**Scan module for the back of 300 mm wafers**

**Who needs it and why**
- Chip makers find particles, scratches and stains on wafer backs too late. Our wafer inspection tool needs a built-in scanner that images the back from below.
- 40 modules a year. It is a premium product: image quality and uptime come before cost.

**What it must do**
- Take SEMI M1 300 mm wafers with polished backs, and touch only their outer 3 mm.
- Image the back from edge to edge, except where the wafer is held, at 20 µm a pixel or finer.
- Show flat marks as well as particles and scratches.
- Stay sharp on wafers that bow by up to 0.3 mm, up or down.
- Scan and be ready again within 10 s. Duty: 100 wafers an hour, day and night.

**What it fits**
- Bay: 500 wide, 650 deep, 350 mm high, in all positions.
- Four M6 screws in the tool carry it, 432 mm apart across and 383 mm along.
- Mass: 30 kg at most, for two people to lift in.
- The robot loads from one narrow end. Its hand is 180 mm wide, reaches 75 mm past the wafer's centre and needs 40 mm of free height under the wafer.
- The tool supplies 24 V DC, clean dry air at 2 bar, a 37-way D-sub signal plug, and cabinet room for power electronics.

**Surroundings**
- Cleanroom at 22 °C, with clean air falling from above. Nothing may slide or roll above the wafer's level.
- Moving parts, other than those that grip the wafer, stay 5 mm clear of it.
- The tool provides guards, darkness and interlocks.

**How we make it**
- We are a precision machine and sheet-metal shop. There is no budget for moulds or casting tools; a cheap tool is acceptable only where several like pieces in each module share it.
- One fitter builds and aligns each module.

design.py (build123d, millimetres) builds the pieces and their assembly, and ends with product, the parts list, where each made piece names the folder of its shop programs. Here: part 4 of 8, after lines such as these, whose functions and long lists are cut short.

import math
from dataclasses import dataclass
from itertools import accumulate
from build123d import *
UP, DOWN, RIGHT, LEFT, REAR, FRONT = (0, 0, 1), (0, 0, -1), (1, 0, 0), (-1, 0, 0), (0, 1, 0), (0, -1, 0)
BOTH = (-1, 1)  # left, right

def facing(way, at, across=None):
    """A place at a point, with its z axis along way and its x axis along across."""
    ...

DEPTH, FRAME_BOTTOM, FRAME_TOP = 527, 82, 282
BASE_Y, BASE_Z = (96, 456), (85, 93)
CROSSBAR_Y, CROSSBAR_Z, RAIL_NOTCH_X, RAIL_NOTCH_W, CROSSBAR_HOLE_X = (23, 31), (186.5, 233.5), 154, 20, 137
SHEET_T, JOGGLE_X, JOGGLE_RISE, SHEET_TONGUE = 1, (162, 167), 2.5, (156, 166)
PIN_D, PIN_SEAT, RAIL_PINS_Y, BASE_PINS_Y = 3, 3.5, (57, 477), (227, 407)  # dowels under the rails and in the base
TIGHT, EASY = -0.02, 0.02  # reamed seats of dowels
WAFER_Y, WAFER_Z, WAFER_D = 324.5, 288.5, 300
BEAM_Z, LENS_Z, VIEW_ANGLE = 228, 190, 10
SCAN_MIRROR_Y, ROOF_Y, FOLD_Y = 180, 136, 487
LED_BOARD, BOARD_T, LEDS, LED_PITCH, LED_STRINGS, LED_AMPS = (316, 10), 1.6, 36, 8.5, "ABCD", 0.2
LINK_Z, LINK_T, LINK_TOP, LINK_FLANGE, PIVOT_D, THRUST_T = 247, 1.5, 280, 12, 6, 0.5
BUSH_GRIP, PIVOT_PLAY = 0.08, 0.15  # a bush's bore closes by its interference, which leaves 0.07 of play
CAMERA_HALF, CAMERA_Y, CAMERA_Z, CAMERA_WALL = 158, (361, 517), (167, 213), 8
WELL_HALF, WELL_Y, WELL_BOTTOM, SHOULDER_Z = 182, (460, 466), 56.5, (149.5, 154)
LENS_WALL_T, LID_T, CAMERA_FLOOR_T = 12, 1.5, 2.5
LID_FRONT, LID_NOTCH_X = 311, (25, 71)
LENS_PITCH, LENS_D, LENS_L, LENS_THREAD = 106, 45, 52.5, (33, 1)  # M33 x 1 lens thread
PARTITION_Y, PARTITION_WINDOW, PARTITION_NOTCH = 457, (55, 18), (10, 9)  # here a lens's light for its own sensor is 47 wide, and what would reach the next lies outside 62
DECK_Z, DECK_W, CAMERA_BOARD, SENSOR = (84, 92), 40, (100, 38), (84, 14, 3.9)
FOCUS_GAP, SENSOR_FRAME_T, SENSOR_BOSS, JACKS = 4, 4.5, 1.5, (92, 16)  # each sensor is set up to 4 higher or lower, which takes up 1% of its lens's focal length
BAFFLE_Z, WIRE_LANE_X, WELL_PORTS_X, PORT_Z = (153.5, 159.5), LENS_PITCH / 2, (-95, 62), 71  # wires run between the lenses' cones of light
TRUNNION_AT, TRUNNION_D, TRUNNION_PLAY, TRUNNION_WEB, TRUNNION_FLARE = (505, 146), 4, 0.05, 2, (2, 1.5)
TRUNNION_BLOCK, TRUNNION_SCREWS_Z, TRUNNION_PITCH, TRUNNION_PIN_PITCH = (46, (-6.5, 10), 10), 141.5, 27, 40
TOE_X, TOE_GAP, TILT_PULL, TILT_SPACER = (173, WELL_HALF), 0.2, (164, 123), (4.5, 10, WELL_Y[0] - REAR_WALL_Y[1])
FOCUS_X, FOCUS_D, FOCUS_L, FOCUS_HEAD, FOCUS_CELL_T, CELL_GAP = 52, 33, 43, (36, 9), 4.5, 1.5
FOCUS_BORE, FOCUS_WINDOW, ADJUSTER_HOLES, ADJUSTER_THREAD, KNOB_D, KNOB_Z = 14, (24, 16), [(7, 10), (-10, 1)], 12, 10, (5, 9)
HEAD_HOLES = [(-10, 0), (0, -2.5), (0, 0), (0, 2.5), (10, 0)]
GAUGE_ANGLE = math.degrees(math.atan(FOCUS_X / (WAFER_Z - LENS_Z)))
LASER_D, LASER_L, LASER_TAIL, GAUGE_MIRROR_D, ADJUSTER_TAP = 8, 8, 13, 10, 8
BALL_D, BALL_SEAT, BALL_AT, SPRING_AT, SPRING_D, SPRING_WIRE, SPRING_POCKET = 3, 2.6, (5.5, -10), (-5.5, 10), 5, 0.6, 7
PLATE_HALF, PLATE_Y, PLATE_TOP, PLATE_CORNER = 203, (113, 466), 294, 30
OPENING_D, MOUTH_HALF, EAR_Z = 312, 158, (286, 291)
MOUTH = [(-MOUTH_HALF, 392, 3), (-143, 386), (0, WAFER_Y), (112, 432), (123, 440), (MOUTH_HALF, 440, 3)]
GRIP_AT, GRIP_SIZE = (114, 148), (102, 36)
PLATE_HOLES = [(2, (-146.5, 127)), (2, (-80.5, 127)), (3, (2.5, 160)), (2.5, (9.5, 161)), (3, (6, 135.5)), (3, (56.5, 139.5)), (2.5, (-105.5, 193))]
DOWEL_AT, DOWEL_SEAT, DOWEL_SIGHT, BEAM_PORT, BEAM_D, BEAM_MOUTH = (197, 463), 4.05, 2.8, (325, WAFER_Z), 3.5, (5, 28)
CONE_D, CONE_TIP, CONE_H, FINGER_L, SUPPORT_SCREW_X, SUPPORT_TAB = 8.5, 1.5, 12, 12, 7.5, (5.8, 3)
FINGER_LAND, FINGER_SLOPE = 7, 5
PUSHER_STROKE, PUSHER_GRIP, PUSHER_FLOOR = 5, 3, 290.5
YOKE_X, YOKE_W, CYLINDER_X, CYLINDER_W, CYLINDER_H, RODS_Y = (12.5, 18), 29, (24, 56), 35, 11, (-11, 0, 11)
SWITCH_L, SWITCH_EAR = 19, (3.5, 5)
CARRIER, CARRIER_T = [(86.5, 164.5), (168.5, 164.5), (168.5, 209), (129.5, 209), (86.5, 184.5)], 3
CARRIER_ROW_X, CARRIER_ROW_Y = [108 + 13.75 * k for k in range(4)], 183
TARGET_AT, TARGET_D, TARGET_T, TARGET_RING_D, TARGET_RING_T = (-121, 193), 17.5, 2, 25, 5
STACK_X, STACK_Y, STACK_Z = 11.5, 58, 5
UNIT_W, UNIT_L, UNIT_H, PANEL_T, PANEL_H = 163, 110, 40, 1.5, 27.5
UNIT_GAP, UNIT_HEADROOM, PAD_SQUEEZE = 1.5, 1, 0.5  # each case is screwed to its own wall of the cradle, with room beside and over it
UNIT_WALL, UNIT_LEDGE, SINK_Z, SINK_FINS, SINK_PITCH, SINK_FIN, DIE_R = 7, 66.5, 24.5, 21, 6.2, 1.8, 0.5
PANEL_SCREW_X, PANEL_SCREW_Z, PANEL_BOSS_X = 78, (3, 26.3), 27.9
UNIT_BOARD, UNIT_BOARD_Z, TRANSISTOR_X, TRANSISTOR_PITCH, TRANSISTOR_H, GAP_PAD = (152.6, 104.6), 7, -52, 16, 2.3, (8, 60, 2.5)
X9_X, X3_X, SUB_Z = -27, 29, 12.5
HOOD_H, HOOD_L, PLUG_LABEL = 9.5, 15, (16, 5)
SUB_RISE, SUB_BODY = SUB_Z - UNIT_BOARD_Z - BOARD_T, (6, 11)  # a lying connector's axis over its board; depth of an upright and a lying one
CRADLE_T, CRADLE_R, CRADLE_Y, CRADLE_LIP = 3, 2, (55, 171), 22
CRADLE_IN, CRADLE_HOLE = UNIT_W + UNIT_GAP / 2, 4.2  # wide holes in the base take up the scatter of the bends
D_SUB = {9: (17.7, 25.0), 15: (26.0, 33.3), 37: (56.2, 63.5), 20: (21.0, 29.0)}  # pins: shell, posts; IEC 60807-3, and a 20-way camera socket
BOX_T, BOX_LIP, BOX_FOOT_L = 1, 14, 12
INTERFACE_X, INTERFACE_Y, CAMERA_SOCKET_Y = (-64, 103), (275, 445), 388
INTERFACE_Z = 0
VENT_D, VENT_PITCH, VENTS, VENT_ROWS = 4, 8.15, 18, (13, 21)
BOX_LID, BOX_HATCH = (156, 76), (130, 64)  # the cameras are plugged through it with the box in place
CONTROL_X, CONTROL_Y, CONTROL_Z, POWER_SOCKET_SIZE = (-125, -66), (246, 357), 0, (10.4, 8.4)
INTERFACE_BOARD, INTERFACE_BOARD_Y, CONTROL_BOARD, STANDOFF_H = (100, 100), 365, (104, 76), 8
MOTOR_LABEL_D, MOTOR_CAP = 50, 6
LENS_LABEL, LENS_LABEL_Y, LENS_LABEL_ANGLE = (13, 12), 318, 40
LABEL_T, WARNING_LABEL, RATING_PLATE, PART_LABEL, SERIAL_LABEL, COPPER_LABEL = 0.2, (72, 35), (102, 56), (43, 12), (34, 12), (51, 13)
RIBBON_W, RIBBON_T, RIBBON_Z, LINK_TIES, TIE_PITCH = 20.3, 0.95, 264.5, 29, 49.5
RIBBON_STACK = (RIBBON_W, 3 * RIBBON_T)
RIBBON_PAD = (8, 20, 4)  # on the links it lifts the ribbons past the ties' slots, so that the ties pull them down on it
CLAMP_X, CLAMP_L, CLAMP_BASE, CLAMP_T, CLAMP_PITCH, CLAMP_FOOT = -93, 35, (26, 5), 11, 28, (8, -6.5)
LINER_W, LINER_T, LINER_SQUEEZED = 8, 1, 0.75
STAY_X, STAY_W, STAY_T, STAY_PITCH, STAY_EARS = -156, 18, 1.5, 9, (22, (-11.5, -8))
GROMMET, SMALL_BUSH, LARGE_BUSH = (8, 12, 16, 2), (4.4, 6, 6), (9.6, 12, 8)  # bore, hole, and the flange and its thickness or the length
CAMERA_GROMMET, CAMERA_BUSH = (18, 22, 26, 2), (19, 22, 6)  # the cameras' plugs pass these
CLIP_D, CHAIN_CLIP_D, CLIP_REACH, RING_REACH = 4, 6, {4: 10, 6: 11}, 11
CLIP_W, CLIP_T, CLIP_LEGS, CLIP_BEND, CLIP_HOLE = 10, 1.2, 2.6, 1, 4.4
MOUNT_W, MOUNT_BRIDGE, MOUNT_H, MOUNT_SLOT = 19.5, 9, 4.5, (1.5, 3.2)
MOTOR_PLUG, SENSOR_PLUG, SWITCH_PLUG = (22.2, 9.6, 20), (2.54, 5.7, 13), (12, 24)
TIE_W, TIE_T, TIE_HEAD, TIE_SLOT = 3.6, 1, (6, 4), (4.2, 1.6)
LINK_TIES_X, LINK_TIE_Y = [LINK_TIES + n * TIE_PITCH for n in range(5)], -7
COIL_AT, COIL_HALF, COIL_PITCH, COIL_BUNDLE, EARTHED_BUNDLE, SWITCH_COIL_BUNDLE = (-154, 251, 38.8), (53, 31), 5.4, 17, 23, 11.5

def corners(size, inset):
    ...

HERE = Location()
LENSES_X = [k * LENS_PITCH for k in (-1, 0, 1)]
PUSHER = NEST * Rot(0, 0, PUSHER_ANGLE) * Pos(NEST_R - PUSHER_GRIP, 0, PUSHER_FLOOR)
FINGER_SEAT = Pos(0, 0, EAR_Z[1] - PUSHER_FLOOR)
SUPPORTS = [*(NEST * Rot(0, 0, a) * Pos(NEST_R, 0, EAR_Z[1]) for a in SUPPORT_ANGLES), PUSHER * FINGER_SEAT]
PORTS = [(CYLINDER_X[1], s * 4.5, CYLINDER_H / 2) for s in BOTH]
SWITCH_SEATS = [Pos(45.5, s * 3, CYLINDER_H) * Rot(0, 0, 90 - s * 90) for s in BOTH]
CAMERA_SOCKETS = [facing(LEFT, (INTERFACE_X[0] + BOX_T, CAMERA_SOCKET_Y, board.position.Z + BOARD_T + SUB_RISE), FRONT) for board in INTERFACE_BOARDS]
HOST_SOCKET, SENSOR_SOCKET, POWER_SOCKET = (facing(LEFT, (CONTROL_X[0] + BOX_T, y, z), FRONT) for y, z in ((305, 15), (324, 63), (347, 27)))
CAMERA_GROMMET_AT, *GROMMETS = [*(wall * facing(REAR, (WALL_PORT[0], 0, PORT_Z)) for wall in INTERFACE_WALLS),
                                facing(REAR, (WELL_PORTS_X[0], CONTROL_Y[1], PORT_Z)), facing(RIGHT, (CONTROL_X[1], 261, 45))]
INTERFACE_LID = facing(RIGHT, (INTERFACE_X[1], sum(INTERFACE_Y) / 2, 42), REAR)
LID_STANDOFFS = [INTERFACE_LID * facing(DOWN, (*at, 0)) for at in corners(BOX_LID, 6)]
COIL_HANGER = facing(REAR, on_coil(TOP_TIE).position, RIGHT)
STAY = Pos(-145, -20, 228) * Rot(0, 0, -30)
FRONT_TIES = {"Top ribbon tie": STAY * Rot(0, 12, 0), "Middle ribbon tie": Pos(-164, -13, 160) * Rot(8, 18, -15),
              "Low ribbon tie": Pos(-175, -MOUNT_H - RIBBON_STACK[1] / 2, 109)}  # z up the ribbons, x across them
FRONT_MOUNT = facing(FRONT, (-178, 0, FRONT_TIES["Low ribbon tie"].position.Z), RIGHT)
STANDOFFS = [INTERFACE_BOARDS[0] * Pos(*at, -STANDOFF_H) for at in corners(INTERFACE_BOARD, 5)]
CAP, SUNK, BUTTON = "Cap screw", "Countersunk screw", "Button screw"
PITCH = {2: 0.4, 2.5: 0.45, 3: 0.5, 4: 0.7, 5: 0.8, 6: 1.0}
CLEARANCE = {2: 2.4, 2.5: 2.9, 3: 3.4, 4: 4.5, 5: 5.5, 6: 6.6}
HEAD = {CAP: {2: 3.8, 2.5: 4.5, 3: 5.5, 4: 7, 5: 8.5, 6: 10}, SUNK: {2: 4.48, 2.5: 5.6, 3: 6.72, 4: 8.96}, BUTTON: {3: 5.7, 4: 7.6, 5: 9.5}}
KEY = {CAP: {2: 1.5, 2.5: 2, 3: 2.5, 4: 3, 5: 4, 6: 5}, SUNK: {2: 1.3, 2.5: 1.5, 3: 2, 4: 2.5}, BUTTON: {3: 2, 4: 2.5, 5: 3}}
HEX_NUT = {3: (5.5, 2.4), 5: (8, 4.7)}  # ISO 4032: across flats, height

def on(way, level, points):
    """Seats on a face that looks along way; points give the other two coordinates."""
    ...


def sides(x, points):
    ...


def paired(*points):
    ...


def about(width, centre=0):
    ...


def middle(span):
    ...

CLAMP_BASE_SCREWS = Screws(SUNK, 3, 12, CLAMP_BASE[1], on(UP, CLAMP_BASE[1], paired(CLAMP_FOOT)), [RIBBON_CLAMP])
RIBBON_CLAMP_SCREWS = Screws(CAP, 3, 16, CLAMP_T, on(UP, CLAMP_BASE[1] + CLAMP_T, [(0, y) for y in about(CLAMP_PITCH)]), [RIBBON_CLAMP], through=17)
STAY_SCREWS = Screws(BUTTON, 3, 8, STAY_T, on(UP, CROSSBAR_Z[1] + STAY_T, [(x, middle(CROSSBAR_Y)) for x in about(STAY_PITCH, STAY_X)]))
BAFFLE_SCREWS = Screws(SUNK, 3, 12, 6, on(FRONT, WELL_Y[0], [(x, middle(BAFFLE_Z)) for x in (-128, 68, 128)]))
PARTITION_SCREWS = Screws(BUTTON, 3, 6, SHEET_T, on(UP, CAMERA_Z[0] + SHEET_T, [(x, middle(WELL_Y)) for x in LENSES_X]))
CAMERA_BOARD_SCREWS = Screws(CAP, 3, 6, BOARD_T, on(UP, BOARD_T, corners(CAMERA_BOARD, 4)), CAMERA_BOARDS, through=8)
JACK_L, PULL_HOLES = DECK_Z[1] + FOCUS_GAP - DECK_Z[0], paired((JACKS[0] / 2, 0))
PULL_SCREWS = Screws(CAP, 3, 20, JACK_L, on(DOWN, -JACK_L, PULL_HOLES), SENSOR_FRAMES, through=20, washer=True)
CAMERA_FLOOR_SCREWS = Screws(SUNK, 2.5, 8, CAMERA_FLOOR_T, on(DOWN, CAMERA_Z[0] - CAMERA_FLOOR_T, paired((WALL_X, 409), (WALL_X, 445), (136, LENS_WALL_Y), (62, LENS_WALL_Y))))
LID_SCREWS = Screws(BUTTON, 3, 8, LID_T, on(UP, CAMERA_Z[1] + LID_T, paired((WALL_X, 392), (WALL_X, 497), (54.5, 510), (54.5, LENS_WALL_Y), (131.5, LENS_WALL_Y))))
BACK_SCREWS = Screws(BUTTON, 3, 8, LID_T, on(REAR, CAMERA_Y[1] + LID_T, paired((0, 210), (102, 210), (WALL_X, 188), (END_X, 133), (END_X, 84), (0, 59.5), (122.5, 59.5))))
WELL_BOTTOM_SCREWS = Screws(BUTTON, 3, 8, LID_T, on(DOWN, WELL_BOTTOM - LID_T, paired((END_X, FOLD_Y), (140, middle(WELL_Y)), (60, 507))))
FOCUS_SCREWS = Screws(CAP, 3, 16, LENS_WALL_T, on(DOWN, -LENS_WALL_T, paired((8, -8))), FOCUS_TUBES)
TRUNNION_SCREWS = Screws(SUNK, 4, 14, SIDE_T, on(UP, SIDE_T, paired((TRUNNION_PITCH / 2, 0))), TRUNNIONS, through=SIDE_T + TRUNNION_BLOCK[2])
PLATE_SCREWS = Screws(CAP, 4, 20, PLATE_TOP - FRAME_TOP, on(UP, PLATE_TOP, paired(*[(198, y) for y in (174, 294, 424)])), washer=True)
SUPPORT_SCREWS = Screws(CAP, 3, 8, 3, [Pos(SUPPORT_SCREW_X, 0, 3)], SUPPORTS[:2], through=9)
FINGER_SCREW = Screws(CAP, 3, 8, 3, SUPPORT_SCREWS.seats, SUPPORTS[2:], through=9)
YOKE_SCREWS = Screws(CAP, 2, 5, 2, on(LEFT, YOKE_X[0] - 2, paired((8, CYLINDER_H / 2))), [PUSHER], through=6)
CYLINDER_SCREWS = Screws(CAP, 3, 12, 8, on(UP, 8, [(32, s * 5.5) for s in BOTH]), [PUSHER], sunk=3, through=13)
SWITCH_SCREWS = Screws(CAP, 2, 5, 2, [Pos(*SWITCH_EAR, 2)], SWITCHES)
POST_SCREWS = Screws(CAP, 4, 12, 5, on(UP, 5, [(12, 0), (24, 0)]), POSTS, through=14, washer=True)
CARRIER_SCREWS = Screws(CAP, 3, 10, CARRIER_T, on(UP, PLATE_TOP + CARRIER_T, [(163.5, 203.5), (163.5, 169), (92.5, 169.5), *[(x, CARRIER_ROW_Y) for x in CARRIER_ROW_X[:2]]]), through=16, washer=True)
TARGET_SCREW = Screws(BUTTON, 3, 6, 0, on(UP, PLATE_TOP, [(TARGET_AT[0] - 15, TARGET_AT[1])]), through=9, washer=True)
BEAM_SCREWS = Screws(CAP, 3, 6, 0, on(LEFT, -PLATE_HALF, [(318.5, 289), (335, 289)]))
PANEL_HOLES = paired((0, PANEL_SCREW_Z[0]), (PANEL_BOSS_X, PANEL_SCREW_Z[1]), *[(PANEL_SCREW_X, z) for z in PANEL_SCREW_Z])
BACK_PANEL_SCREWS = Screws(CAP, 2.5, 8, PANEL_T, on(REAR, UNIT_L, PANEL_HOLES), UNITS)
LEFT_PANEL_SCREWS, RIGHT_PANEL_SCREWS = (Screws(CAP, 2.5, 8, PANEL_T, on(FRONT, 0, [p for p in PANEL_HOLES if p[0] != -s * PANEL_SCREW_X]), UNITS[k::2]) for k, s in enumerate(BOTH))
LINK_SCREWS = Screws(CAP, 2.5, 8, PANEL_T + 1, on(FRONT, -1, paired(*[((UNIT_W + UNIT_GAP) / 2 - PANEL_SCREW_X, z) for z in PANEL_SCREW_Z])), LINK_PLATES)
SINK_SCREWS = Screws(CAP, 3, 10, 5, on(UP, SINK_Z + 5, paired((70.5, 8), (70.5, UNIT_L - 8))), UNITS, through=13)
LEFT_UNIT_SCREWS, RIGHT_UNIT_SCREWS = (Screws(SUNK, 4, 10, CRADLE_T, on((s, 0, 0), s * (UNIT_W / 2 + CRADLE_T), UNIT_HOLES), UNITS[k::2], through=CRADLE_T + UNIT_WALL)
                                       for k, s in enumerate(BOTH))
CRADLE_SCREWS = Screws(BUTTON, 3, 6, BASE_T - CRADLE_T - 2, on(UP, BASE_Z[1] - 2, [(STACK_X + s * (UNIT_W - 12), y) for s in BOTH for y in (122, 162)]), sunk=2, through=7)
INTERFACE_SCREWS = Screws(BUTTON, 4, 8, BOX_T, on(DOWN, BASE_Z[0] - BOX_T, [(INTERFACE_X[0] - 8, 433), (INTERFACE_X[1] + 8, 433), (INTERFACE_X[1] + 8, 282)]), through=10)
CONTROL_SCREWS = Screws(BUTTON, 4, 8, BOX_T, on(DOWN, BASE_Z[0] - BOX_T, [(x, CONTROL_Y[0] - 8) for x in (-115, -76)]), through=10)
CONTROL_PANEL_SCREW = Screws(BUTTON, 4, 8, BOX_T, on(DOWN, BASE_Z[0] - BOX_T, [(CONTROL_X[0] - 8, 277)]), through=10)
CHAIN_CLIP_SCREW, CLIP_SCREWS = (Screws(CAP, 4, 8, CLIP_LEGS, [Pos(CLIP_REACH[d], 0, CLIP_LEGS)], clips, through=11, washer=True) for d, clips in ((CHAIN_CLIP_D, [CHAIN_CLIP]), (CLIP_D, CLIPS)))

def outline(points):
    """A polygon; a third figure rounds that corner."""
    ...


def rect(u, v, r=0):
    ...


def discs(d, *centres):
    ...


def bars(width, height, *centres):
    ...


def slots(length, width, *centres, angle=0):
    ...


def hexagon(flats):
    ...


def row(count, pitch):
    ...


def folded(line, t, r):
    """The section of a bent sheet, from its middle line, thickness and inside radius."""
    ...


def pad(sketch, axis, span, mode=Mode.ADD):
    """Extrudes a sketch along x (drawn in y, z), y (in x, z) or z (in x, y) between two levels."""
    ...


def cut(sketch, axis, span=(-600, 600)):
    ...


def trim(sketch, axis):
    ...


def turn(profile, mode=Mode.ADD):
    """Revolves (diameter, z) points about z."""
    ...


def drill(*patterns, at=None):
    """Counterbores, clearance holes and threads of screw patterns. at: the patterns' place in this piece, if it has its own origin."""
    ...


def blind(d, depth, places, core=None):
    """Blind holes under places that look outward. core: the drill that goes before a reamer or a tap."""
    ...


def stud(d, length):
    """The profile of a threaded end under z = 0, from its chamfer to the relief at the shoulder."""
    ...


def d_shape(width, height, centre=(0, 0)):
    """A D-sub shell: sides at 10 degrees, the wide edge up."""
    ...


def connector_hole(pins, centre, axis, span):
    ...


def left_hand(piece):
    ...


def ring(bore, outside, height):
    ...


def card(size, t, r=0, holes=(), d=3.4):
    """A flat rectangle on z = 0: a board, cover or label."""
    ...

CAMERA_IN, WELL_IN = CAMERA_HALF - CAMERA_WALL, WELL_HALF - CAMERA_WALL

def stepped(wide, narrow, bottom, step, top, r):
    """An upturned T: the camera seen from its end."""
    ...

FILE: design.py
def make_sensor_frame():
    """Each end stands on two set screws and is locked by a screw between them. They set focus and tilt from below, with the well's bottom off."""
    top = SENSOR_FRAME_T + SENSOR_BOSS
    with BuildPart() as p:
        pad(rect(*map(about, CAMERA_BOARD), 2), "z", (0, SENSOR_FRAME_T))
        pad(discs(6, *corners(CAMERA_BOARD, 4)), "z", (0, top))
        cut(rect(about(SENSOR[0] - 2), about(SENSOR[1] + 2), 3.5), "z")
        drill(CAMERA_BOARD_SCREWS, at=Pos(0, 0, top))
        drill(PULL_SCREWS, at=HERE)
    return p.part


def make_baffle():
    with BuildPart() as p:
        pad(rect(about(2 * CAMERA_IN - 2), (WELL_Y[1], FOLD_Y + 18), 2), "z", BAFFLE_Z)
        cut(slots(84, 12, *[(x, FOLD_Y) for x in LENSES_X]), "z")
        cut(slots(20, 7, *paired((WIRE_LANE_X, WELL_Y[1])), angle=90), "z")
        drill(BAFFLE_SCREWS)
    return p.part


def make_channel_wall():
    """It parts the three channels: through its windows each sensor sees its own lens only. The gauge's wires pass under it."""
    wall, (low, high) = PARTITION_Y + SHEET_T / 2, CAMERA_Z
    with BuildPart() as p:
        pad(folded([(WELL_Y[1] + 1, low + SHEET_T / 2), (wall, low + SHEET_T / 2), (wall, high - 0.5)], SHEET_T, SHEET_T), "x", about(2 * CAMERA_IN - 1))
        cut(bars(*PARTITION_WINDOW, *[(x, LENS_Z) for x in LENSES_X]), "y")
        cut(slots(2 * PARTITION_NOTCH[1], PARTITION_NOTCH[0], *paired((WIRE_LANE_X, low)), angle=90), "y")
        drill(PARTITION_SCREWS)
    return p.part


def make_tilt_spacer():
    return ring(*TILT_SPACER)


def make_camera_board():
    return card(CAMERA_BOARD, BOARD_T, 2, corners(CAMERA_BOARD, 4) + PULL_HOLES)


def make_line_sensor():
    with BuildPart() as p:
        pad(bars(*SENSOR[:2]), "z", (0, SENSOR[2] - 0.7))
        pad(bars(SENSOR[0] - 4, SENSOR[1] - 4), "z", (0, SENSOR[2]))  # window
    return p.part


def make_camera_floor():
    with BuildPart() as p:
        pad(rect(about(2 * CAMERA_HALF), (CAMERA_Y[0], WELL_Y[0])), "z", (CAMERA_Z[0] - CAMERA_FLOOR_T, CAMERA_Z[0]))
        cut(bars(2 * CAMERA_WALL, 7, *paired((CAMERA_HALF, WELL_Y[0]))), "z")
        drill(CAMERA_FLOOR_SCREWS)
    return p.part


def make_camera_lid():
    inner, outer = LID_NOTCH_X
    half = [(inner, LID_FRONT, 2), (inner, CAMERA_Y[0]), (outer, CAMERA_Y[0]), (outer, LID_FRONT, 4), (CAMERA_HALF + 1, LID_FRONT, 2), (CAMERA_HALF + 1, CAMERA_Y[1], 4)]
    with BuildPart() as p:
        pad(outline(half + [(-x, *rest) for x, *rest in half[::-1]]), "z", (CAMERA_Z[1], CAMERA_Z[1] + LID_T))
        drill(LID_SCREWS)
    return p.part


def make_camera_back():
    with BuildPart() as p:
        pad(stepped(WELL_HALF, CAMERA_HALF, WELL_BOTTOM, SHOULDER_Z[1], CAMERA_Z[1] + LID_T, 1), "y", (CAMERA_Y[1], CAMERA_Y[1] + LID_T))
        drill(BACK_SCREWS)
    return p.part


def make_well_bottom():
    with BuildPart() as p:
        pad(rect(about(2 * WELL_HALF), (WELL_Y[0] - 1, CAMERA_Y[1] + LID_T), 1), "z", (WELL_BOTTOM - LID_T, WELL_BOTTOM))
        drill(WELL_BOTTOM_SCREWS)
    return p.part


def make_lens():
    grooves = [(LENS_D, 3), (LENS_D - 3, 3), (LENS_D - 3, 4.2), (LENS_D, 4.2), *[(d, z + dz) for z in (40.5, 42.5, 48.5) for d, dz in ((LENS_D, 0), (LENS_D - 1, 0.3), (LENS_D, 0.6))]]
    with BuildPart() as p:
        turn([(0, -5), (27, -5), (29, -8), (LENS_THREAD[0], -8), (LENS_THREAD[0], 0), (LENS_D, 0), *grooves, (LENS_D, LENS_L), (LENS_D - 3, LENS_L), (30, LENS_L - 6), (0, LENS_L - 4)])
    return p.part


def make_focus_tube():
    side, thick = FOCUS_HEAD
    with BuildPart() as p:
        pad(discs(FOCUS_D), "z", (0, FOCUS_L))
        pad(rect(about(side), about(side), 2), "z", (FOCUS_L - thick, FOCUS_L))
        cut(discs(FOCUS_BORE), "z")
        with Locations(Pos(0, 0, FOCUS_WINDOW[1]) * Rot(0, 0, GAUGE_ANGLE) * facing(REAR, (0, FOCUS_D / 2, 0))):
            Cylinder(FOCUS_WINDOW[0] / 2, FOCUS_D, mode=Mode.SUBTRACT)
        blind(1.6, 3, on(REAR, side / 2, [(x, FOCUS_L - thick / 2 + z) for x, z in HEAD_HOLES]))
        blind(3, ADJUSTER_TAP, on(UP, FOCUS_L, ADJUSTER_HOLES), 3 - PITCH[3])
        blind(BALL_SEAT, 2, on(UP, FOCUS_L, [BALL_AT]))
        cut(discs(SPRING_D + 0.5, SPRING_AT), "z", (FOCUS_L - SPRING_POCKET, FOCUS_L))
        drill(FOCUS_SCREWS, at=HERE)
    return p.part


def make_laser_tube():
    return left_hand(make_focus_tube())


def make_focus_cell():
    """It rocks on a ball; two adjusters draw it against a spring, and so aim its mirror. The left one is turned over."""
    with BuildPart() as p:
        pad(discs(FOCUS_D) - discs(GAUGE_MIRROR_D + 0.1), "z", about(FOCUS_CELL_T))
        cut(discs(CLEARANCE[3], *ADJUSTER_HOLES) + discs(BALL_SEAT, BALL_AT), "z")
    return p.part


def make_cell_spring():
    return ring(SPRING_D - 2 * SPRING_WIRE, SPRING_D, SPRING_POCKET + CELL_GAP)


def make_pivot_ball():
    with BuildPart() as p:
        Sphere(BALL_D / 2)
    return p.part


def make_gauge_mirror():
    """A glass rod whose end is cut at 45 degrees; the origin is the middle of that face."""
    d = GAUGE_MIRROR_D
    with BuildPart() as p:
        pad(discs(d), "z", (-d, FOCUS_L + CELL_GAP + FOCUS_CELL_T - FOCUS_WINDOW[1]))
        cut(outline([(-d, -d), (d, -d), (d, d)]), "x")
    return p.part


def make_adjuster():
    with BuildPart() as p:
        turn([*stud(3, ADJUSTER_THREAD), (5.5, 0), (5.5, KNOB_Z[0]), *[(KNOB_D, z) for z in KNOB_Z], (KNOB_D - 2, KNOB_Z[1] + 1), (0, KNOB_Z[1] + 1)])
    return p.part


def make_focus_laser():
    with BuildPart() as p:
        turn([(0, -LASER_TAIL), (LASER_D, -LASER_TAIL), (LASER_D, LASER_L), (4, LASER_L), (4, LASER_L - 1), (0, LASER_L - 1)])
    return p.part


def make_focus_receiver():
    with BuildPart() as p:
        turn([(0, -LASER_TAIL), (LASER_D, -LASER_TAIL), (LASER_D, LASER_L), (6, LASER_L), (6, LASER_L - 1), (0, LASER_L - 1)])
    return p.part


def trunnion_block(s):
    """The camera's pin slides in from the rear, to the end of the slot."""
    (length, height, thick), (run, rise), width = TRUNNION_BLOCK, TRUNNION_FLARE, TRUNNION_D + TRUNNION_PLAY
    pin = Vector(TRUNNION_AT) - Vector(FOLD_Y, TRUNNION_SCREWS_Z)
    reach = length / 2 - pin.X
    mouth = [(reach - run, width / 2), (reach, width / 2 + rise)]
    with BuildPart() as p:
        pad(rect(about(length), sorted(s * z for z in height)), "z", (-thick, 0))
        for opening in (slots(2 * reach + width, width, (reach, 0)), outline(mouth + [(x, -y) for x, y in mouth[::-1]])):
            cut(Pos(pin.X, s * pin.Y) * opening, "z", (-thick, -TRUNNION_WEB))
        cut(discs(PIN_D + EASY, *paired((TRUNNION_PIN_PITCH / 2, 0))), "z")
        drill(TRUNNION_SCREWS, at=HERE)
    return p.part


def make_left_trunnion_block():
    return trunnion_block(-1)


def make_right_trunnion_block():
    return trunnion_block(1)


# ---------------------------------------------------------------- pieces: wafer stage
def in_plan(place, sketch):
    return Pos(0, 0, -place.position.Z) * place * sketch


def make_wafer_plate():
    front, back = PLATE_Y
    half = [(PLATE_HALF - PLATE_CORNER, front), (PLATE_HALF, front + PLATE_CORNER), (PLATE_HALF, back)]
    with BuildPart() as p:
        pad(outline(half + [(-x, y) for x, y in half[::-1]]), "z", (FRAME_TOP, PLATE_TOP))
        cut(rect(about(2 * MOUTH_HALF), (FRAME_TOP, EAR_Z[0])), "y")
        cut(rect(about(2 * MOUTH_HALF), (WAFER_Y - 10, DEPTH), 6), "z", (EAR_Z[1], PLATE_TOP))
        cut(discs(OPENING_D, (0, WAFER_Y)), "z")
        cut(outline([*MOUTH, (MOUTH_HALF, DEPTH), (-MOUTH_HALF, DEPTH)]), "z")  # way in for the robot
        cut(slots(*GRIP_SIZE, *paired(GRIP_AT)), "z")
        for place in SUPPORTS[:2]:
            cut(in_plan(place, slots(20 + CONE_D + 0.1, CONE_D + 0.1, (-10, 0))), "z")
        for start, width in ((-10, YOKE_W + 2), (CYLINDER_X[0] - 4, CYLINDER_W + 4)):
            cut(in_plan(PUSHER, rect((start, 80), about(width), 4.5)), "z", (PUSHER_FLOOR, PLATE_TOP))
        cut(in_plan(PUSHER, rect((-10, YOKE_X[0] + PUSHER_STROKE + 2), about(11), 3)), "z")
        cut(discs(TARGET_RING_D + 0.1, TARGET_AT), "z", (PLATE_TOP - TARGET_RING_T, PLATE_TOP))
        cut(discs(TARGET_D, TARGET_AT), "z")
        for d, at in PLATE_HOLES:
            cut(discs(d, at), "z")
        sights = bars(DOWEL_SIGHT, 2 * (back - DOWEL_AT[1]), *paired((DOWEL_AT[0], back)))  # narrower than the dowels, so that the round seats hold both ways
        cut(discs(DOWEL_SEAT, *paired(DOWEL_AT)) + sights, "z", (FRAME_TOP, FRAME_TOP + 6))
        cut(discs(BEAM_D, BEAM_PORT), "x")  # ports for the host's wafer-present beam
        blind(*BEAM_MOUTH, sides(PLATE_HALF, [BEAM_PORT]))
        drill(PLATE_SCREWS, SUPPORT_SCREWS, CYLINDER_SCREWS, POST_SCREWS, CARRIER_SCREWS, TARGET_SCREW, BEAM_SCREWS)
    return p.part


def make_wafer_support():
    """A cone that centres the wafer, and a finger that carries the outer 3 mm of it. The finger's ramp slides back under the edge when the grip shuts."""
    under, rest, (wide, top), half = EAR_Z[0] - EAR_Z[1], WAFER_Z - EAR_Z[1], SUPPORT_TAB, CONE_D / 2
    drop = (FINGER_L - FINGER_LAND) * math.tan(math.radians(FINGER_SLOPE))
    with BuildPart() as p:
        pad(outline([(0, -half), (0, half), (-FINGER_LAND, half, 4), (-FINGER_L, 1), (-FINGER_L, -1), (-FINGER_LAND, -half, 4)]), "z", (under, rest))
        cut(outline([(-FINGER_LAND, rest), (-FINGER_L, rest), (-FINGER_L, rest - drop)]), "y")
        pad(slots(SUPPORT_SCREW_X + wide, wide, (SUPPORT_SCREW_X / 2, 0)), "z", (0, top))
        turn([(0, under), (CONE_D, under), (CONE_D, top), (CONE_TIP, top + CONE_H), (0, top + CONE_H)])
        drill(SUPPORT_SCREWS, at=HERE)
    return p.part


def make_guide_post():
    with BuildPart() as p:
        pad(outline([(-2.5, EAR_Z[0] - PLATE_TOP), (-0.2, EAR_Z[0] - PLATE_TOP), (-0.2, 0), (30, 0), (30, 5), (4, 5, 2), (4, 21), (-1.5, 21), (-2.5, 18)]), "y", about(9))
        cut(discs(3.6, (1.6, 0)), "y")  # relief over the plate's edge
        drill(POST_SCREWS, at=HERE)
    return p.part


def make_cylinder():
    with BuildPart() as p:
        pad(rect(about(CYLINDER_W), (0, CYLINDER_H), 0.8), "x", CYLINDER_X)
        cut(discs(3.05, *[(y, CYLINDER_H / 2) for y in RODS_Y]), "x", (0, 44 + PUSHER_STROKE))
        cut(discs(3, *[at[1:] for at in PORTS]), "x", (CYLINDER_X[1] - 4, CYLINDER_X[1]))
        drill(CYLINDER_SCREWS, at=HERE)
        for seat in SWITCH_SEATS:
            drill(SWITCH_SCREWS, at=seat)
    return p.part


def make_cylinder_yoke():
    with BuildPart() as p:
        pad(rect(about(YOKE_W), (0.5, CYLINDER_H), 0.8), "x", YOKE_X)
        pad(discs(3, *[(y, CYLINDER_H / 2) for y in RODS_Y]), "x", (YOKE_X[1], 44))
        cut(discs(2, *[(middle(YOKE_X), y) for y in RODS_Y[::2]]), "z", (CYLINDER_H - 2.5, CYLINDER_H))
        drill(YOKE_SCREWS, at=HERE)
    return p.part


def make_finger_holder():
    with BuildPart() as p:
        pad(rect(about(YOKE_W), (0.5, CYLINDER_H)), "x", (YOKE_X[0] - 2, YOKE_X[0]))
        pad(rect((CONE_D / 2, YOKE_X[0]), about(8)), "z", [z - PUSHER_FLOOR for z in EAR_Z])
        drill(YOKE_SCREWS, at=HERE)
        drill(FINGER_SCREW, at=FINGER_SEAT)
    return p.part


def make_cylinder_switch():
    with BuildPart() as p:
        pad(rect(about(SWITCH_L), about(4), 0.5), "z", (0, 4))
        pad(rect(about(6, SWITCH_EAR[0]), (0, SWITCH_EAR[1] + 3), 1), "z", (0, 2))
        drill(SWITCH_SCREWS, at=HERE)
    return p.part


def make_hose_barb():
    with BuildPart() as p:
        pad(hexagon(4.5), "z", (0, 3))
        turn([(0, -3), (3, -3), (3, 0), (4.2, 0), (4.2, 7), (6, 7), (6, 9), (0, 9)])
        cut(discs(1.2), "z")
    return p.part


def make_target_carrier():
    with BuildPart() as p:
        pad(outline([(*at, 1) for at in CARRIER]), "z", (PLATE_TOP, PLATE_TOP + CARRIER_T))
        cut(discs(4, *[(x, CARRIER_ROW_Y) for x in CARRIER_ROW_X[2:]]), "z")
        drill(CARRIER_SCREWS)
    return p.part


def make_target_ring():
    seat = TARGET_RING_T - TARGET_T
    with BuildPart() as p:
        turn([(TARGET_D - 2.5, 0), (TARGET_RING_D, 0), (TARGET_RING_D, TARGET_RING_T), (TARGET_D + 0.1, TARGET_RING_T), (TARGET_D + 0.1, seat), (TARGET_D - 2.5, seat)])
    return p.part


def make_reference_target():
    with BuildPart() as p:
        pad(discs(TARGET_D), "z", (0, TARGET_T))
        cut(bars(0.8, TARGET_D), "z", (TARGET_T / 2, TARGET_T))
    return p.part


def make_tie_mount():
    with BuildPart() as p:
        pad(rect(about(MOUNT_W), about(MOUNT_W), 1.5), "z", (0, MOUNT_SLOT[0]))
        pad(rect(about(MOUNT_BRIDGE), about(MOUNT_BRIDGE), 1), "z", (0, MOUNT_H))
        for axis in "xy":
            cut(rect(about(TIE_SLOT[0]), MOUNT_SLOT), axis)
    return p.part

# ---------------------------------------------------------------- pieces: electronics
def make_cradle():
    wall, low, top = CRADLE_IN + CRADLE_T / 2, CRADLE_T / 2, BASE_Z[0] + CRADLE_T / 2
    half = [(wall, low), (wall, top), (CRADLE_IN + CRADLE_T - CRADLE_LIP, top)]
    with BuildPart() as p:
        pad(folded([(STACK_X - x, z) for x, z in half[::-1]] + [(STACK_X + x, z) for x, z in half], CRADLE_T, CRADLE_R), "y", CRADLE_Y)
        cut(discs(5, tuple(CHAIN_CLIP_SCREW.places[0].position)[:2]), "z", about(CRADLE_T, top))  # room for a screw's tip
        drill(LEFT_UNIT_SCREWS, RIGHT_UNIT_SCREWS, CRADLE_SCREWS)
    return p.part


def make_controller_case():
    outer, inner, slot = UNIT_W / 2, UNIT_W / 2 - UNIT_WALL, UNIT_BOARD[0] / 2 + 0.2
    half = [(outer, 0), (outer, 31), (inner + 2.5, 31), (inner + 2.5, UNIT_H - UNIT_HEADROOM), (inner, UNIT_H - UNIT_HEADROOM), (inner, SINK_Z), (UNIT_LEDGE, SINK_Z), (UNIT_LEDGE, 18), (inner, 18),
            (inner, UNIT_BOARD_Z + 2.1), (slot + 0.3, UNIT_BOARD_Z + 2.1), (slot + 0.3, UNIT_BOARD_Z), (inner, UNIT_BOARD_Z), (inner, 4), (inner - 6, 2), (4, 2), (3, 5.5)]
    with BuildPart() as p:
        pad(outline([(s * x, z, DIE_R) for s in (1, -1) for x, z in half[::s]]), "y", (PANEL_T, UNIT_L - PANEL_T))
        drill(BACK_PANEL_SCREWS, LEFT_PANEL_SCREWS, RIGHT_PANEL_SCREWS, SINK_SCREWS, LEFT_UNIT_SCREWS, RIGHT_UNIT_SCREWS, at=HERE)
    return p.part


def make_heat_sink():
    edge, fin = UNIT_W / 2 - UNIT_WALL - 0.6, UNIT_H - UNIT_HEADROOM - SINK_Z
    foot = UNIT_BOARD_Z + BOARD_T + TRANSISTOR_H + GAP_PAD[2] - PAD_SQUEEZE
    with BuildPart() as p:
        with BuildSketch(mode=Mode.PRIVATE) as section:
            add(rect((-edge, edge), (SINK_Z, PANEL_H)))
            add(bars(SINK_FIN, fin, *[(x, SINK_Z + fin / 2) for x in row(SINK_FINS, SINK_PITCH)]))
            add(bars(SINK_PITCH, 7, *paired((PANEL_BOSS_X, PANEL_SCREW_Z[1]))))
            add([rect(sorted((s * UNIT_LEDGE, s * edge)), (SINK_Z, SINK_Z + 5)) for s in BOTH])
            add([rect(about(width, TRANSISTOR_X), (foot, top)) for width, top in ((4, SINK_Z), (GAP_PAD[0], foot + 3))])  # rib that takes the transistors' heat
            fillet(section.vertices(), DIE_R)
        pad(section.sketch, "y", (PANEL_T, UNIT_L - PANEL_T))
        drill(BACK_PANEL_SCREWS, LEFT_PANEL_SCREWS, SINK_SCREWS, at=HERE)
    return p.part


def panel_blank():
    ear, edge = PANEL_H + 3.5, UNIT_W / 2 - 0.2
    half = [(edge, 0), (edge, ear), (edge - 5, ear), (edge - 9, PANEL_H), (PANEL_BOSS_X + 7, PANEL_H), (PANEL_BOSS_X + 3, ear), (PANEL_BOSS_X - 3, ear), (PANEL_BOSS_X - 7, PANEL_H)]
    pad(outline(half + [(-x, z) for x, z in half[::-1]]), "y", (0, PANEL_T))
    cut(discs(CLEARANCE[2.5], *PANEL_HOLES), "y")


def make_front_panel():
    with BuildPart() as p:
        panel_blank()
        connector_hole(15, (X9_X, SUB_Z), "y", (0, PANEL_T))
        connector_hole(9, (X3_X, SUB_Z), "y", (0, PANEL_T))
    return p.part


def make_back_panel():
    with BuildPart() as p:
        panel_blank()
        connector_hole(9, (X9_X, SUB_Z), "y", (0, PANEL_T))
    return p.part


def make_link_plate():
    with BuildPart() as p:
        pad(rect(about(16), (0, PANEL_H + 3), 1), "y", (-1, 0))
        cut(slots(CLEARANCE[2.5] + UNIT_GAP, CLEARANCE[2.5], *[(at.position.X, at.position.Z) for at in LINK_SCREWS.seats]), "y")
    return p.part


def make_controller_board():  # it slides in the case's slots, between the panels
    return card(UNIT_BOARD, BOARD_T, 1)


def make_power_transistor():
    with BuildPart() as p:
        pad(bars(6.1, 6.6), "z", (0, TRANSISTOR_H))
        pad(bars(2, 5.3, (3.1, 0)) + bars(3.2, 0.8, (-4.3, 2.28), (-4.3, -2.28)), "z", (0, 0.5))  # tab and legs
    return p.part


def make_connector(pins, male, lying=True):
    """A connector that lies or stands on its board; z = 0 is the inner face of the panel."""
    shell, posts = D_SUB[pins]
    contacts = [(x, y) for count, y in ((pins - pins // 2, 1.42), (pins // 2, -1.42)) for x in row(count, 2.77)]
    with BuildPart() as p:
        pad(rect(about(posts + 5.9), about(12.5), 1), "z", (-1, 0))
        pad(bars(posts + 5.9, 2 * SUB_RISE), "z", (-SUB_BODY[lying], 0))
        pad(d_shape(shell, 9), "z", (0, 6))
        cut(discs(2.85, *paired((posts / 2, 0))), "z", (-5, 0))
        if male:
            cut(d_shape(shell - 0.9, 8.1), "z", (1, 6))
            pad(discs(1, *contacts), "z", (1, 5.5))
        elif pins == 20:
            cut(bars(shell - 5, 2.4), "z", (1, 6))
        else:
            cut(discs(1.2, *contacts), "z", (2, 6))
    return p.part


def make_jack_post():
    with BuildPart() as p:
        pad(hexagon(4.75), "z", (0, 5))
        pad(discs(2.85), "z", (-5, 0))  # 4-40 UNC
        cut(discs(2.85), "z", (1, 5))
    return p.part


def make_hooded_plug(pins):
    shell, posts = D_SUB[pins]
    with BuildPart() as p:
        pad(rect(about(posts + 5.9), about(12.5), 1), "z", (0, 3))
        pad(rect(about(shell + 1), about(HOOD_H), 1), "z", (0, HOOD_L))
        pad(d_shape(shell - 1, 8), "z", (-4.5, 0))
        cut(d_shape(shell - 2.6, 5.6), "z", (-4.5, 0))
        for d, span in ((2.85, (-3, 0)), (5, (3, 6))):  # captive locking screws
            pad(discs(d, *paired((posts / 2, 0))), "z", span)
        cut(bars(0.8, 6, *paired((posts / 2, 0))), "z", (5, 6))
    return p.part


def make_power_socket():
    with BuildPart() as p:
        pad(bars(*POWER_SOCKET_SIZE), "z", (-SUB_BODY[0], 4))
        cut(bars(2.4, 2.4, *[(x, y) for x in row(3, 3) for y in row(2, 3)]), "z", (-3, 4))
    return p.part


BOX_TOP, BOX_FLOOR, BOX_FOOT = BASE_Z[0] - BOX_T / 2, BOX_T / 2, 1.5 * BOX_T  # middle lines of lips, floors and welded feet


def make_interface_tray():
    front, back, floor = INTERFACE_Y[0] + BOX_T / 2, INTERFACE_Y[1] - BOX_T / 2, INTERFACE_Z + BOX_FLOOR
    with BuildPart() as p:
        pad(folded([(front, BOX_TOP), (front, floor), (back, floor), (back, BOX_TOP)], BOX_T, BOX_T), "x", INTERFACE_X)
        cut(discs(VENT_D, *[(middle(INTERFACE_X) + x, z) for x in row(VENTS, VENT_PITCH) for z in VENT_ROWS]), "y")
        for place, size, wall in ((CAMERA_GROMMET_AT, CAMERA_GROMMET, back), (GROMMETS[0], GROMMET, front)):
            cut(discs(size[1], (place.position.X, PORT_Z)), "y", about(BOX_T, wall))
        cut(discs(4.2, *[tuple(at.position)[:2] for at in STANDOFFS]), "z")
    return p.part


def box_side(wall, s, floor, span):
    """A wall with a foot that is spot welded to the box's floor, and a lip for the screws."""
    pad(folded([(wall + s * BOX_LIP, BOX_TOP), (wall, BOX_TOP), (wall, floor + BOX_FOOT), (wall - s * BOX_FOOT_L, floor + BOX_FOOT)], BOX_T, BOX_T), "y", between_bends(span))


def between_bends(span):
    return span[0] + 2 * BOX_T + 0.2, span[1] - 2 * BOX_T - 0.2


def make_interface_panel():
    wall = INTERFACE_X[0] + BOX_T / 2
    with BuildPart() as p:
        box_side(wall, -1, INTERFACE_Z, INTERFACE_Y)
        cut(rect((wall - BOX_LIP, wall + 2), (BOX_TOP - 3, BASE_Z[0])), "y", (0, CONTROL_Y[1] + 5))  # beside the control box
        cut(bars(BOX_FOOT_L, 7, *[(wall + 3.5 + BOX_FOOT_L / 2, INTERFACE_BOARD_Y + y) for y in about(INTERFACE_BOARD[1] - 10)]), "z")  # round the standoffs
        for place in CAMERA_SOCKETS:
            connector_hole(20, tuple(place.position)[1:], "x", about(BOX_T, wall))
        drill(INTERFACE_SCREWS)
    return p.part


def make_interface_side():
    with BuildPart() as p:
        box_side(INTERFACE_X[1] - BOX_T / 2, 1, INTERFACE_Z, INTERFACE_Y)
        cut(rect(*map(about, BOX_HATCH, tuple(INTERFACE_LID.position)[1:]), 6), "x")
        cut(discs(4.2, *[tuple(at.position)[1:] for at in LID_STANDOFFS]), "x")
        drill(INTERFACE_SCREWS)
    return p.part


def make_interface_lid():
    return card(BOX_LID, BOX_T, 3, corners(BOX_LID, 6))


def make_interface_board():
    return card(INTERFACE_BOARD, BOARD_T, 2, corners(INTERFACE_BOARD, 5))


def make_control_tray():
    front, back, floor = CONTROL_Y[0] + BOX_T / 2, CONTROL_Y[1] - BOX_T / 2, CONTROL_Z + BOX_FLOOR
    with BuildPart() as p:
        pad(folded([(front - BOX_LIP, BOX_TOP), (front, BOX_TOP), (front, floor), (back, floor), (back, BOX_TOP)], BOX_T, BOX_T), "x", CONTROL_X)
        cut(discs(GROMMET[1], (WELL_PORTS_X[0], PORT_Z)), "y", about(BOX_T, back))
        drill(CONTROL_SCREWS)
    return p.part


def make_control_panel():
    wall = CONTROL_X[0] + BOX_T / 2
    with BuildPart() as p:
        box_side(wall, -1, CONTROL_Z, CONTROL_Y)
        for place, pins in ((HOST_SOCKET, 37), (SENSOR_SOCKET, 15)):
            connector_hole(pins, tuple(place.position)[1:], "x", about(BOX_T, wall))
        cut(bars(*[size + 0.6 for size in POWER_SOCKET_SIZE], tuple(POWER_SOCKET.position)[1:]), "x")
        drill(CONTROL_PANEL_SCREW)
    return p.part


def make_control_back():
    wall = CONTROL_X[1] - BOX_T / 2
    with BuildPart() as p:
        pad(folded([(wall, BOX_TOP), (wall, CONTROL_Z + BOX_FOOT), (wall - BOX_FOOT_L, CONTROL_Z + BOX_FOOT)], BOX_T, BOX_T), "y", between_bends(CONTROL_Y))
        cut(discs(GROMMET[1], tuple(GROMMETS[2].position)[1:]), "x")
    return p.part


def make_control_board():  # its sockets carry it behind the panel
    return card(CONTROL_BOARD, BOARD_T, 2)


def make_label(size):
    return card(size, LABEL_T, 2)


def make_motor_label():
    with BuildPart() as p:
        pad(discs(MOTOR_LABEL_D), "z", (0, LABEL_T))
    return p.part


def make_lens_label():
    width, length = LENS_LABEL
    with BuildPart() as p:
        pad(discs(LENS_D + 2 * LABEL_T) - discs(LENS_D), "z", about(length))
        trim(rect((0, LENS_D), about(width)), "z")
    return p.part


# ---------------------------------------------------------------- pieces: wiring
def make_cable_clip(d):
    """A nylon band, closed round its cable."""
    loop, bend, end = (d + CLIP_T) / 2, CLIP_BEND + CLIP_T / 2, CLIP_REACH[d] + CLIP_W / 2
    lower, eye, upper = CLIP_T / 2, d / 2 + CLIP_T, CLIP_LEGS - CLIP_T / 2
    fall = math.degrees(math.asin((eye - upper - bend) / (loop + bend)))
    knee = (loop + bend) * math.cos(math.radians(fall))
    with BuildPart() as p:
        with BuildLine(Plane.XZ) as band:
            Line((end, lower), (0, lower))
            CenterArc((0, eye), loop, -90, -270 - fall)
            CenterArc((knee, upper + bend), bend, 180 - fall, 90 + fall)
            Line((knee, upper), (end, upper))
        with BuildSketch(Plane((end, 0, lower), x_dir=REAR, z_dir=LEFT)):
            Rectangle(CLIP_W, CLIP_T)
        sweep(path=band.line)
        cut(discs(CLIP_HOLE, (CLIP_REACH[d], 0)), "z")
        fillet(p.edges().filter_by(Axis.Z).group_by(Axis.X)[-1], 0.4 * CLIP_W)
    return p.part


def make_cable_bush(size):
    bore, hole, length = size
    barbs = [(d, z + dz) for z in range(-length, 0, 2) for d, dz in ((hole - 0.6, 0), (hole + BUSH_GRIP, 1.2), (hole + BUSH_GRIP, 2))]
    with BuildPart() as p:
        turn([(bore, -length), *barbs, (hole + 1.6, 0), (hole + 1.6, 1), (bore, 1, 0.7)])
    return p.part


def make_grommet(size):
    bore, hole, flange, t = size
    with BuildPart() as p:
        turn([(bore, t, 0.4), (flange, t, 0.8), (flange, 0), (hole, 0), (hole, -BOX_T), (flange, -BOX_T), (flange, -BOX_T - t, 0.8), (bore, -BOX_T - t, 0.4)])
    return p.part


def cable_tie(inside):
    """A tie as it is drawn tight round an outline, with its head toward -x and its tail cut off."""
    box = inside.bounding_box()
    with BuildPart() as p:
        pad(offset(inside, TIE_T, mode=Mode.PRIVATE) - inside, "z", about(TIE_W))
        pad(rect((box.min.X - TIE_HEAD[1], box.min.X), about(TIE_HEAD[0], box.center().Y), 0.8), "z", about(TIE_HEAD[0]))
    return p.part


def make_coil_tie(bundle):
    return cable_tie(discs(bundle))


def make_hanging_tie():
    reach = BASE_Z[0] - MOUNT_SLOT[1] - COIL_HANGER.position.Z
    return cable_tie(discs(COIL_BUNDLE) + rect(about(MOUNT_BRIDGE + 2), (-reach, 0), 1))


def make_link_tie(floor):
    """It passes round the web and through both flanges, and bows out over the ribbons on their pad."""
    height, bend, face = LINK_TOP - floor, 2 * LINK_T, -1 - LINK_T - RIBBON_PAD[2] - RIBBON_STACK[1]
    low, high = about(RIBBON_W, RIBBON_Z - floor)
    return cable_tie(outline([(LINK_TIE_Y, 0), (-1, 0, bend), (-1, height, bend), (LINK_TIE_Y, height), (LINK_TIE_Y, height - LINK_T), (face, high), (face, low), (LINK_TIE_Y, LINK_T)]))


def make_top_ribbon_tie():  # it takes in the stay's tongue
    return cable_tie(rect(about(RIBBON_W), (-RIBBON_STACK[1] / 2 - STAY_T, RIBBON_STACK[1] / 2)))


def make_middle_ribbon_tie():
    return cable_tie(bars(*RIBBON_STACK))


def make_low_ribbon_tie():  # it draws the ribbons on to the bridge of their mount
    half, back = RIBBON_W / 2, -RIBBON_STACK[1] / 2
    bridge = about(MOUNT_BRIDGE, FRONT_TIES["Low ribbon tie"].position.X - FRONT_MOUNT.position.X)
    return cable_tie(outline([(half, back), (half, -back), (-half, -back), (-half, back), *[(x, back - MOUNT_H + MOUNT_SLOT[1]) for x in bridge]]))


def make_ribbon_stay():
    """It stands out from the crossbar behind the ribbons. Tied to its tongue, they flex only above it; the ears keep the tie on."""
    (left, right), (front, back), (span, ears) = about(STAY_W, STAY_X), CROSSBAR_Y, STAY_EARS
    top, tongue = CROSSBAR_Z[1] + STAY_T / 2 - STAY.position.Z, (RIBBON_STACK[1] + STAY_T) / 2
    foot = [tuple((STAY.inverse() * Pos(x, y)).position)[:2] for x, y in ((right, front - 6), (right, back), (left, back), (left, front))]
    with BuildPart() as p:
        pad(folded([(max(y for _, y in foot) + 1, top), (tongue, top), (tongue, ears[0])], STAY_T, STAY_T), "x", about(6 * STAY_W))
        trim(outline([(-STAY_W / 2, 8), (-STAY_W / 2, 0), (STAY_W / 2, 0), (STAY_W / 2, 16), *foot]), "z")
        pad(rect(about(span), ears), "y", about(STAY_T, tongue))
        drill(STAY_SCREWS, at=STAY.inverse())
    return p.part


def make_clamp_base():
    with BuildPart() as p:
        pad(rect(about(CLAMP_BASE[0]), about(CLAMP_L), 2), "z", (0, CLAMP_BASE[1]))
        drill(CLAMP_BASE_SCREWS, RIBBON_CLAMP_SCREWS, at=HERE)
    return p.part


def make_ribbon_clamp():
    """Screwed down on its feet, it squeezes the liner on to the ribbons, so that no motion reaches their solder joints."""
    foot = CLAMP_BASE[1]
    with BuildPart() as p:
        pad(bars(LINER_W, CLAMP_L), "z", (foot, foot + CLAMP_T))
        cut(rect(about(RIBBON_W + 2 * LINER_T + 0.2), (foot, foot + RIBBON_STACK[1] + 2 * LINER_SQUEEZED)), "x")
        drill(RIBBON_CLAMP_SCREWS, at=HERE)
    return p.part


def make_ribbon_liner():
    low, high = (CLAMP_BASE[1] + LINER_SQUEEZED + z for z in (0, RIBBON_STACK[1]))
    with BuildPart() as p:
        pad(rect(about(RIBBON_W + 2 * LINER_T), (low - LINER_T, high + LINER_T), LINER_T) - rect(about(RIBBON_W), (low, high)), "x", about(LINER_W))
    return p.part


def make_motor_plug():
    """A cable plug; the wires enter at z = 0."""
    width, depth, length = MOTOR_PLUG
    pins = [(x, y) for x in row(5, 4.2) for y in row(2, 4.2)]
    with BuildPart() as p:
        pad(bars(width, depth), "z", (0, 11))
        pad(bars(3.7, 3.7, *pins), "z", (11, length))
        pad(outline([(depth / 2, 6), (7, 6), (7, 1), (8.2, 1), (8.2, 18), (6, 16), (7, 16), (7, 9), (depth / 2, 9)]), "x", about(4))  # latch
        cut(bars(2.4, 2.4, *pins), "z", (12, length))
    return p.part


def make_sensor_plug(ways):
    pitch, depth, length = SENSOR_PLUG
    with BuildPart() as p:
        pad(bars(ways * pitch + 0.6, depth), "z", (0, length))
        cut(bars(1.2, 1.2, *[(x, 0) for x in row(ways, pitch)]), "z", (5, length))
        cut(bars(1.2, 3, *[(x, 7) for x in row(ways, pitch)]), "y", (-depth, 1 - depth / 2))
    return p.part


def make_ring_terminal():
    with BuildPart() as p:
        turn([(0, 0), (6, 0), (6, 5), (4.6, 7), (4.6, 11), (0, 11)])
        pad(rect(about(4), (10, 16)), "x", about(0.8))
        pad(discs(12, (0, 19)), "x", about(0.8))
        cut(discs(5.3, (0, 19)), "x")
    return p.part


def make_switch_plug():
    d, length = SWITCH_PLUG
    with BuildPart() as p:
        turn([(0, 0), (d - 3, 0), (d - 1, 1), (d - 1, 5), (d, 5), (d, 14), (d - 3, 15), (6.5, 15), (6.5, length), (5.5, length), (5.5, 17), (0, 17)])
        pad(discs(1, *corners((2.4, 2.4), 0)), "z", (17, length - 1))
    return p.part


# ---------------------------------------------------------------- standard parts
def make_screw(kind, d, length):
    head, tip = HEAD[kind][d], [(0, -length), (0.78 * d, -length), (d, 0.12 * d - length)]
    top = {CAP: d, SUNK: 0, BUTTON: 0.55 * d}[kind]
    crown = {CAP: [(d, 0), (head, 0), (head, 0.9 * d), (0.9 * head, d)],
             SUNK: [(d, (d - head) / 2), (head, 0)],
             BUTTON: [(d, 0), (head, 0), (head, 0.15 * top), (0.76 * head, 0.72 * top, 0.5 * d), (0.45 * head, top)]}[kind]
    with BuildPart() as p:
        turn([*tip, *crown, (0, top)])
        cut(hexagon(KEY[kind][d]), "z", (top - (0.55 if kind == CAP else 0.4) * d, top))
    return p.part


def make_set_screw(length):
    with BuildPart() as p:
        turn([(0, -length), (3.1, -length), (4, 0.5 - length), (4, 0), (0, 0)])
        cut(hexagon(2), "z", (-min(length / 2, 6), 0))
    return p.part


def make_hex_nut(d):
    with BuildPart() as p:
        pad(hexagon(HEX_NUT[d][0]), "z", (0, HEX_NUT[d][1]))
        cut(discs(d), "z")
    return p.part
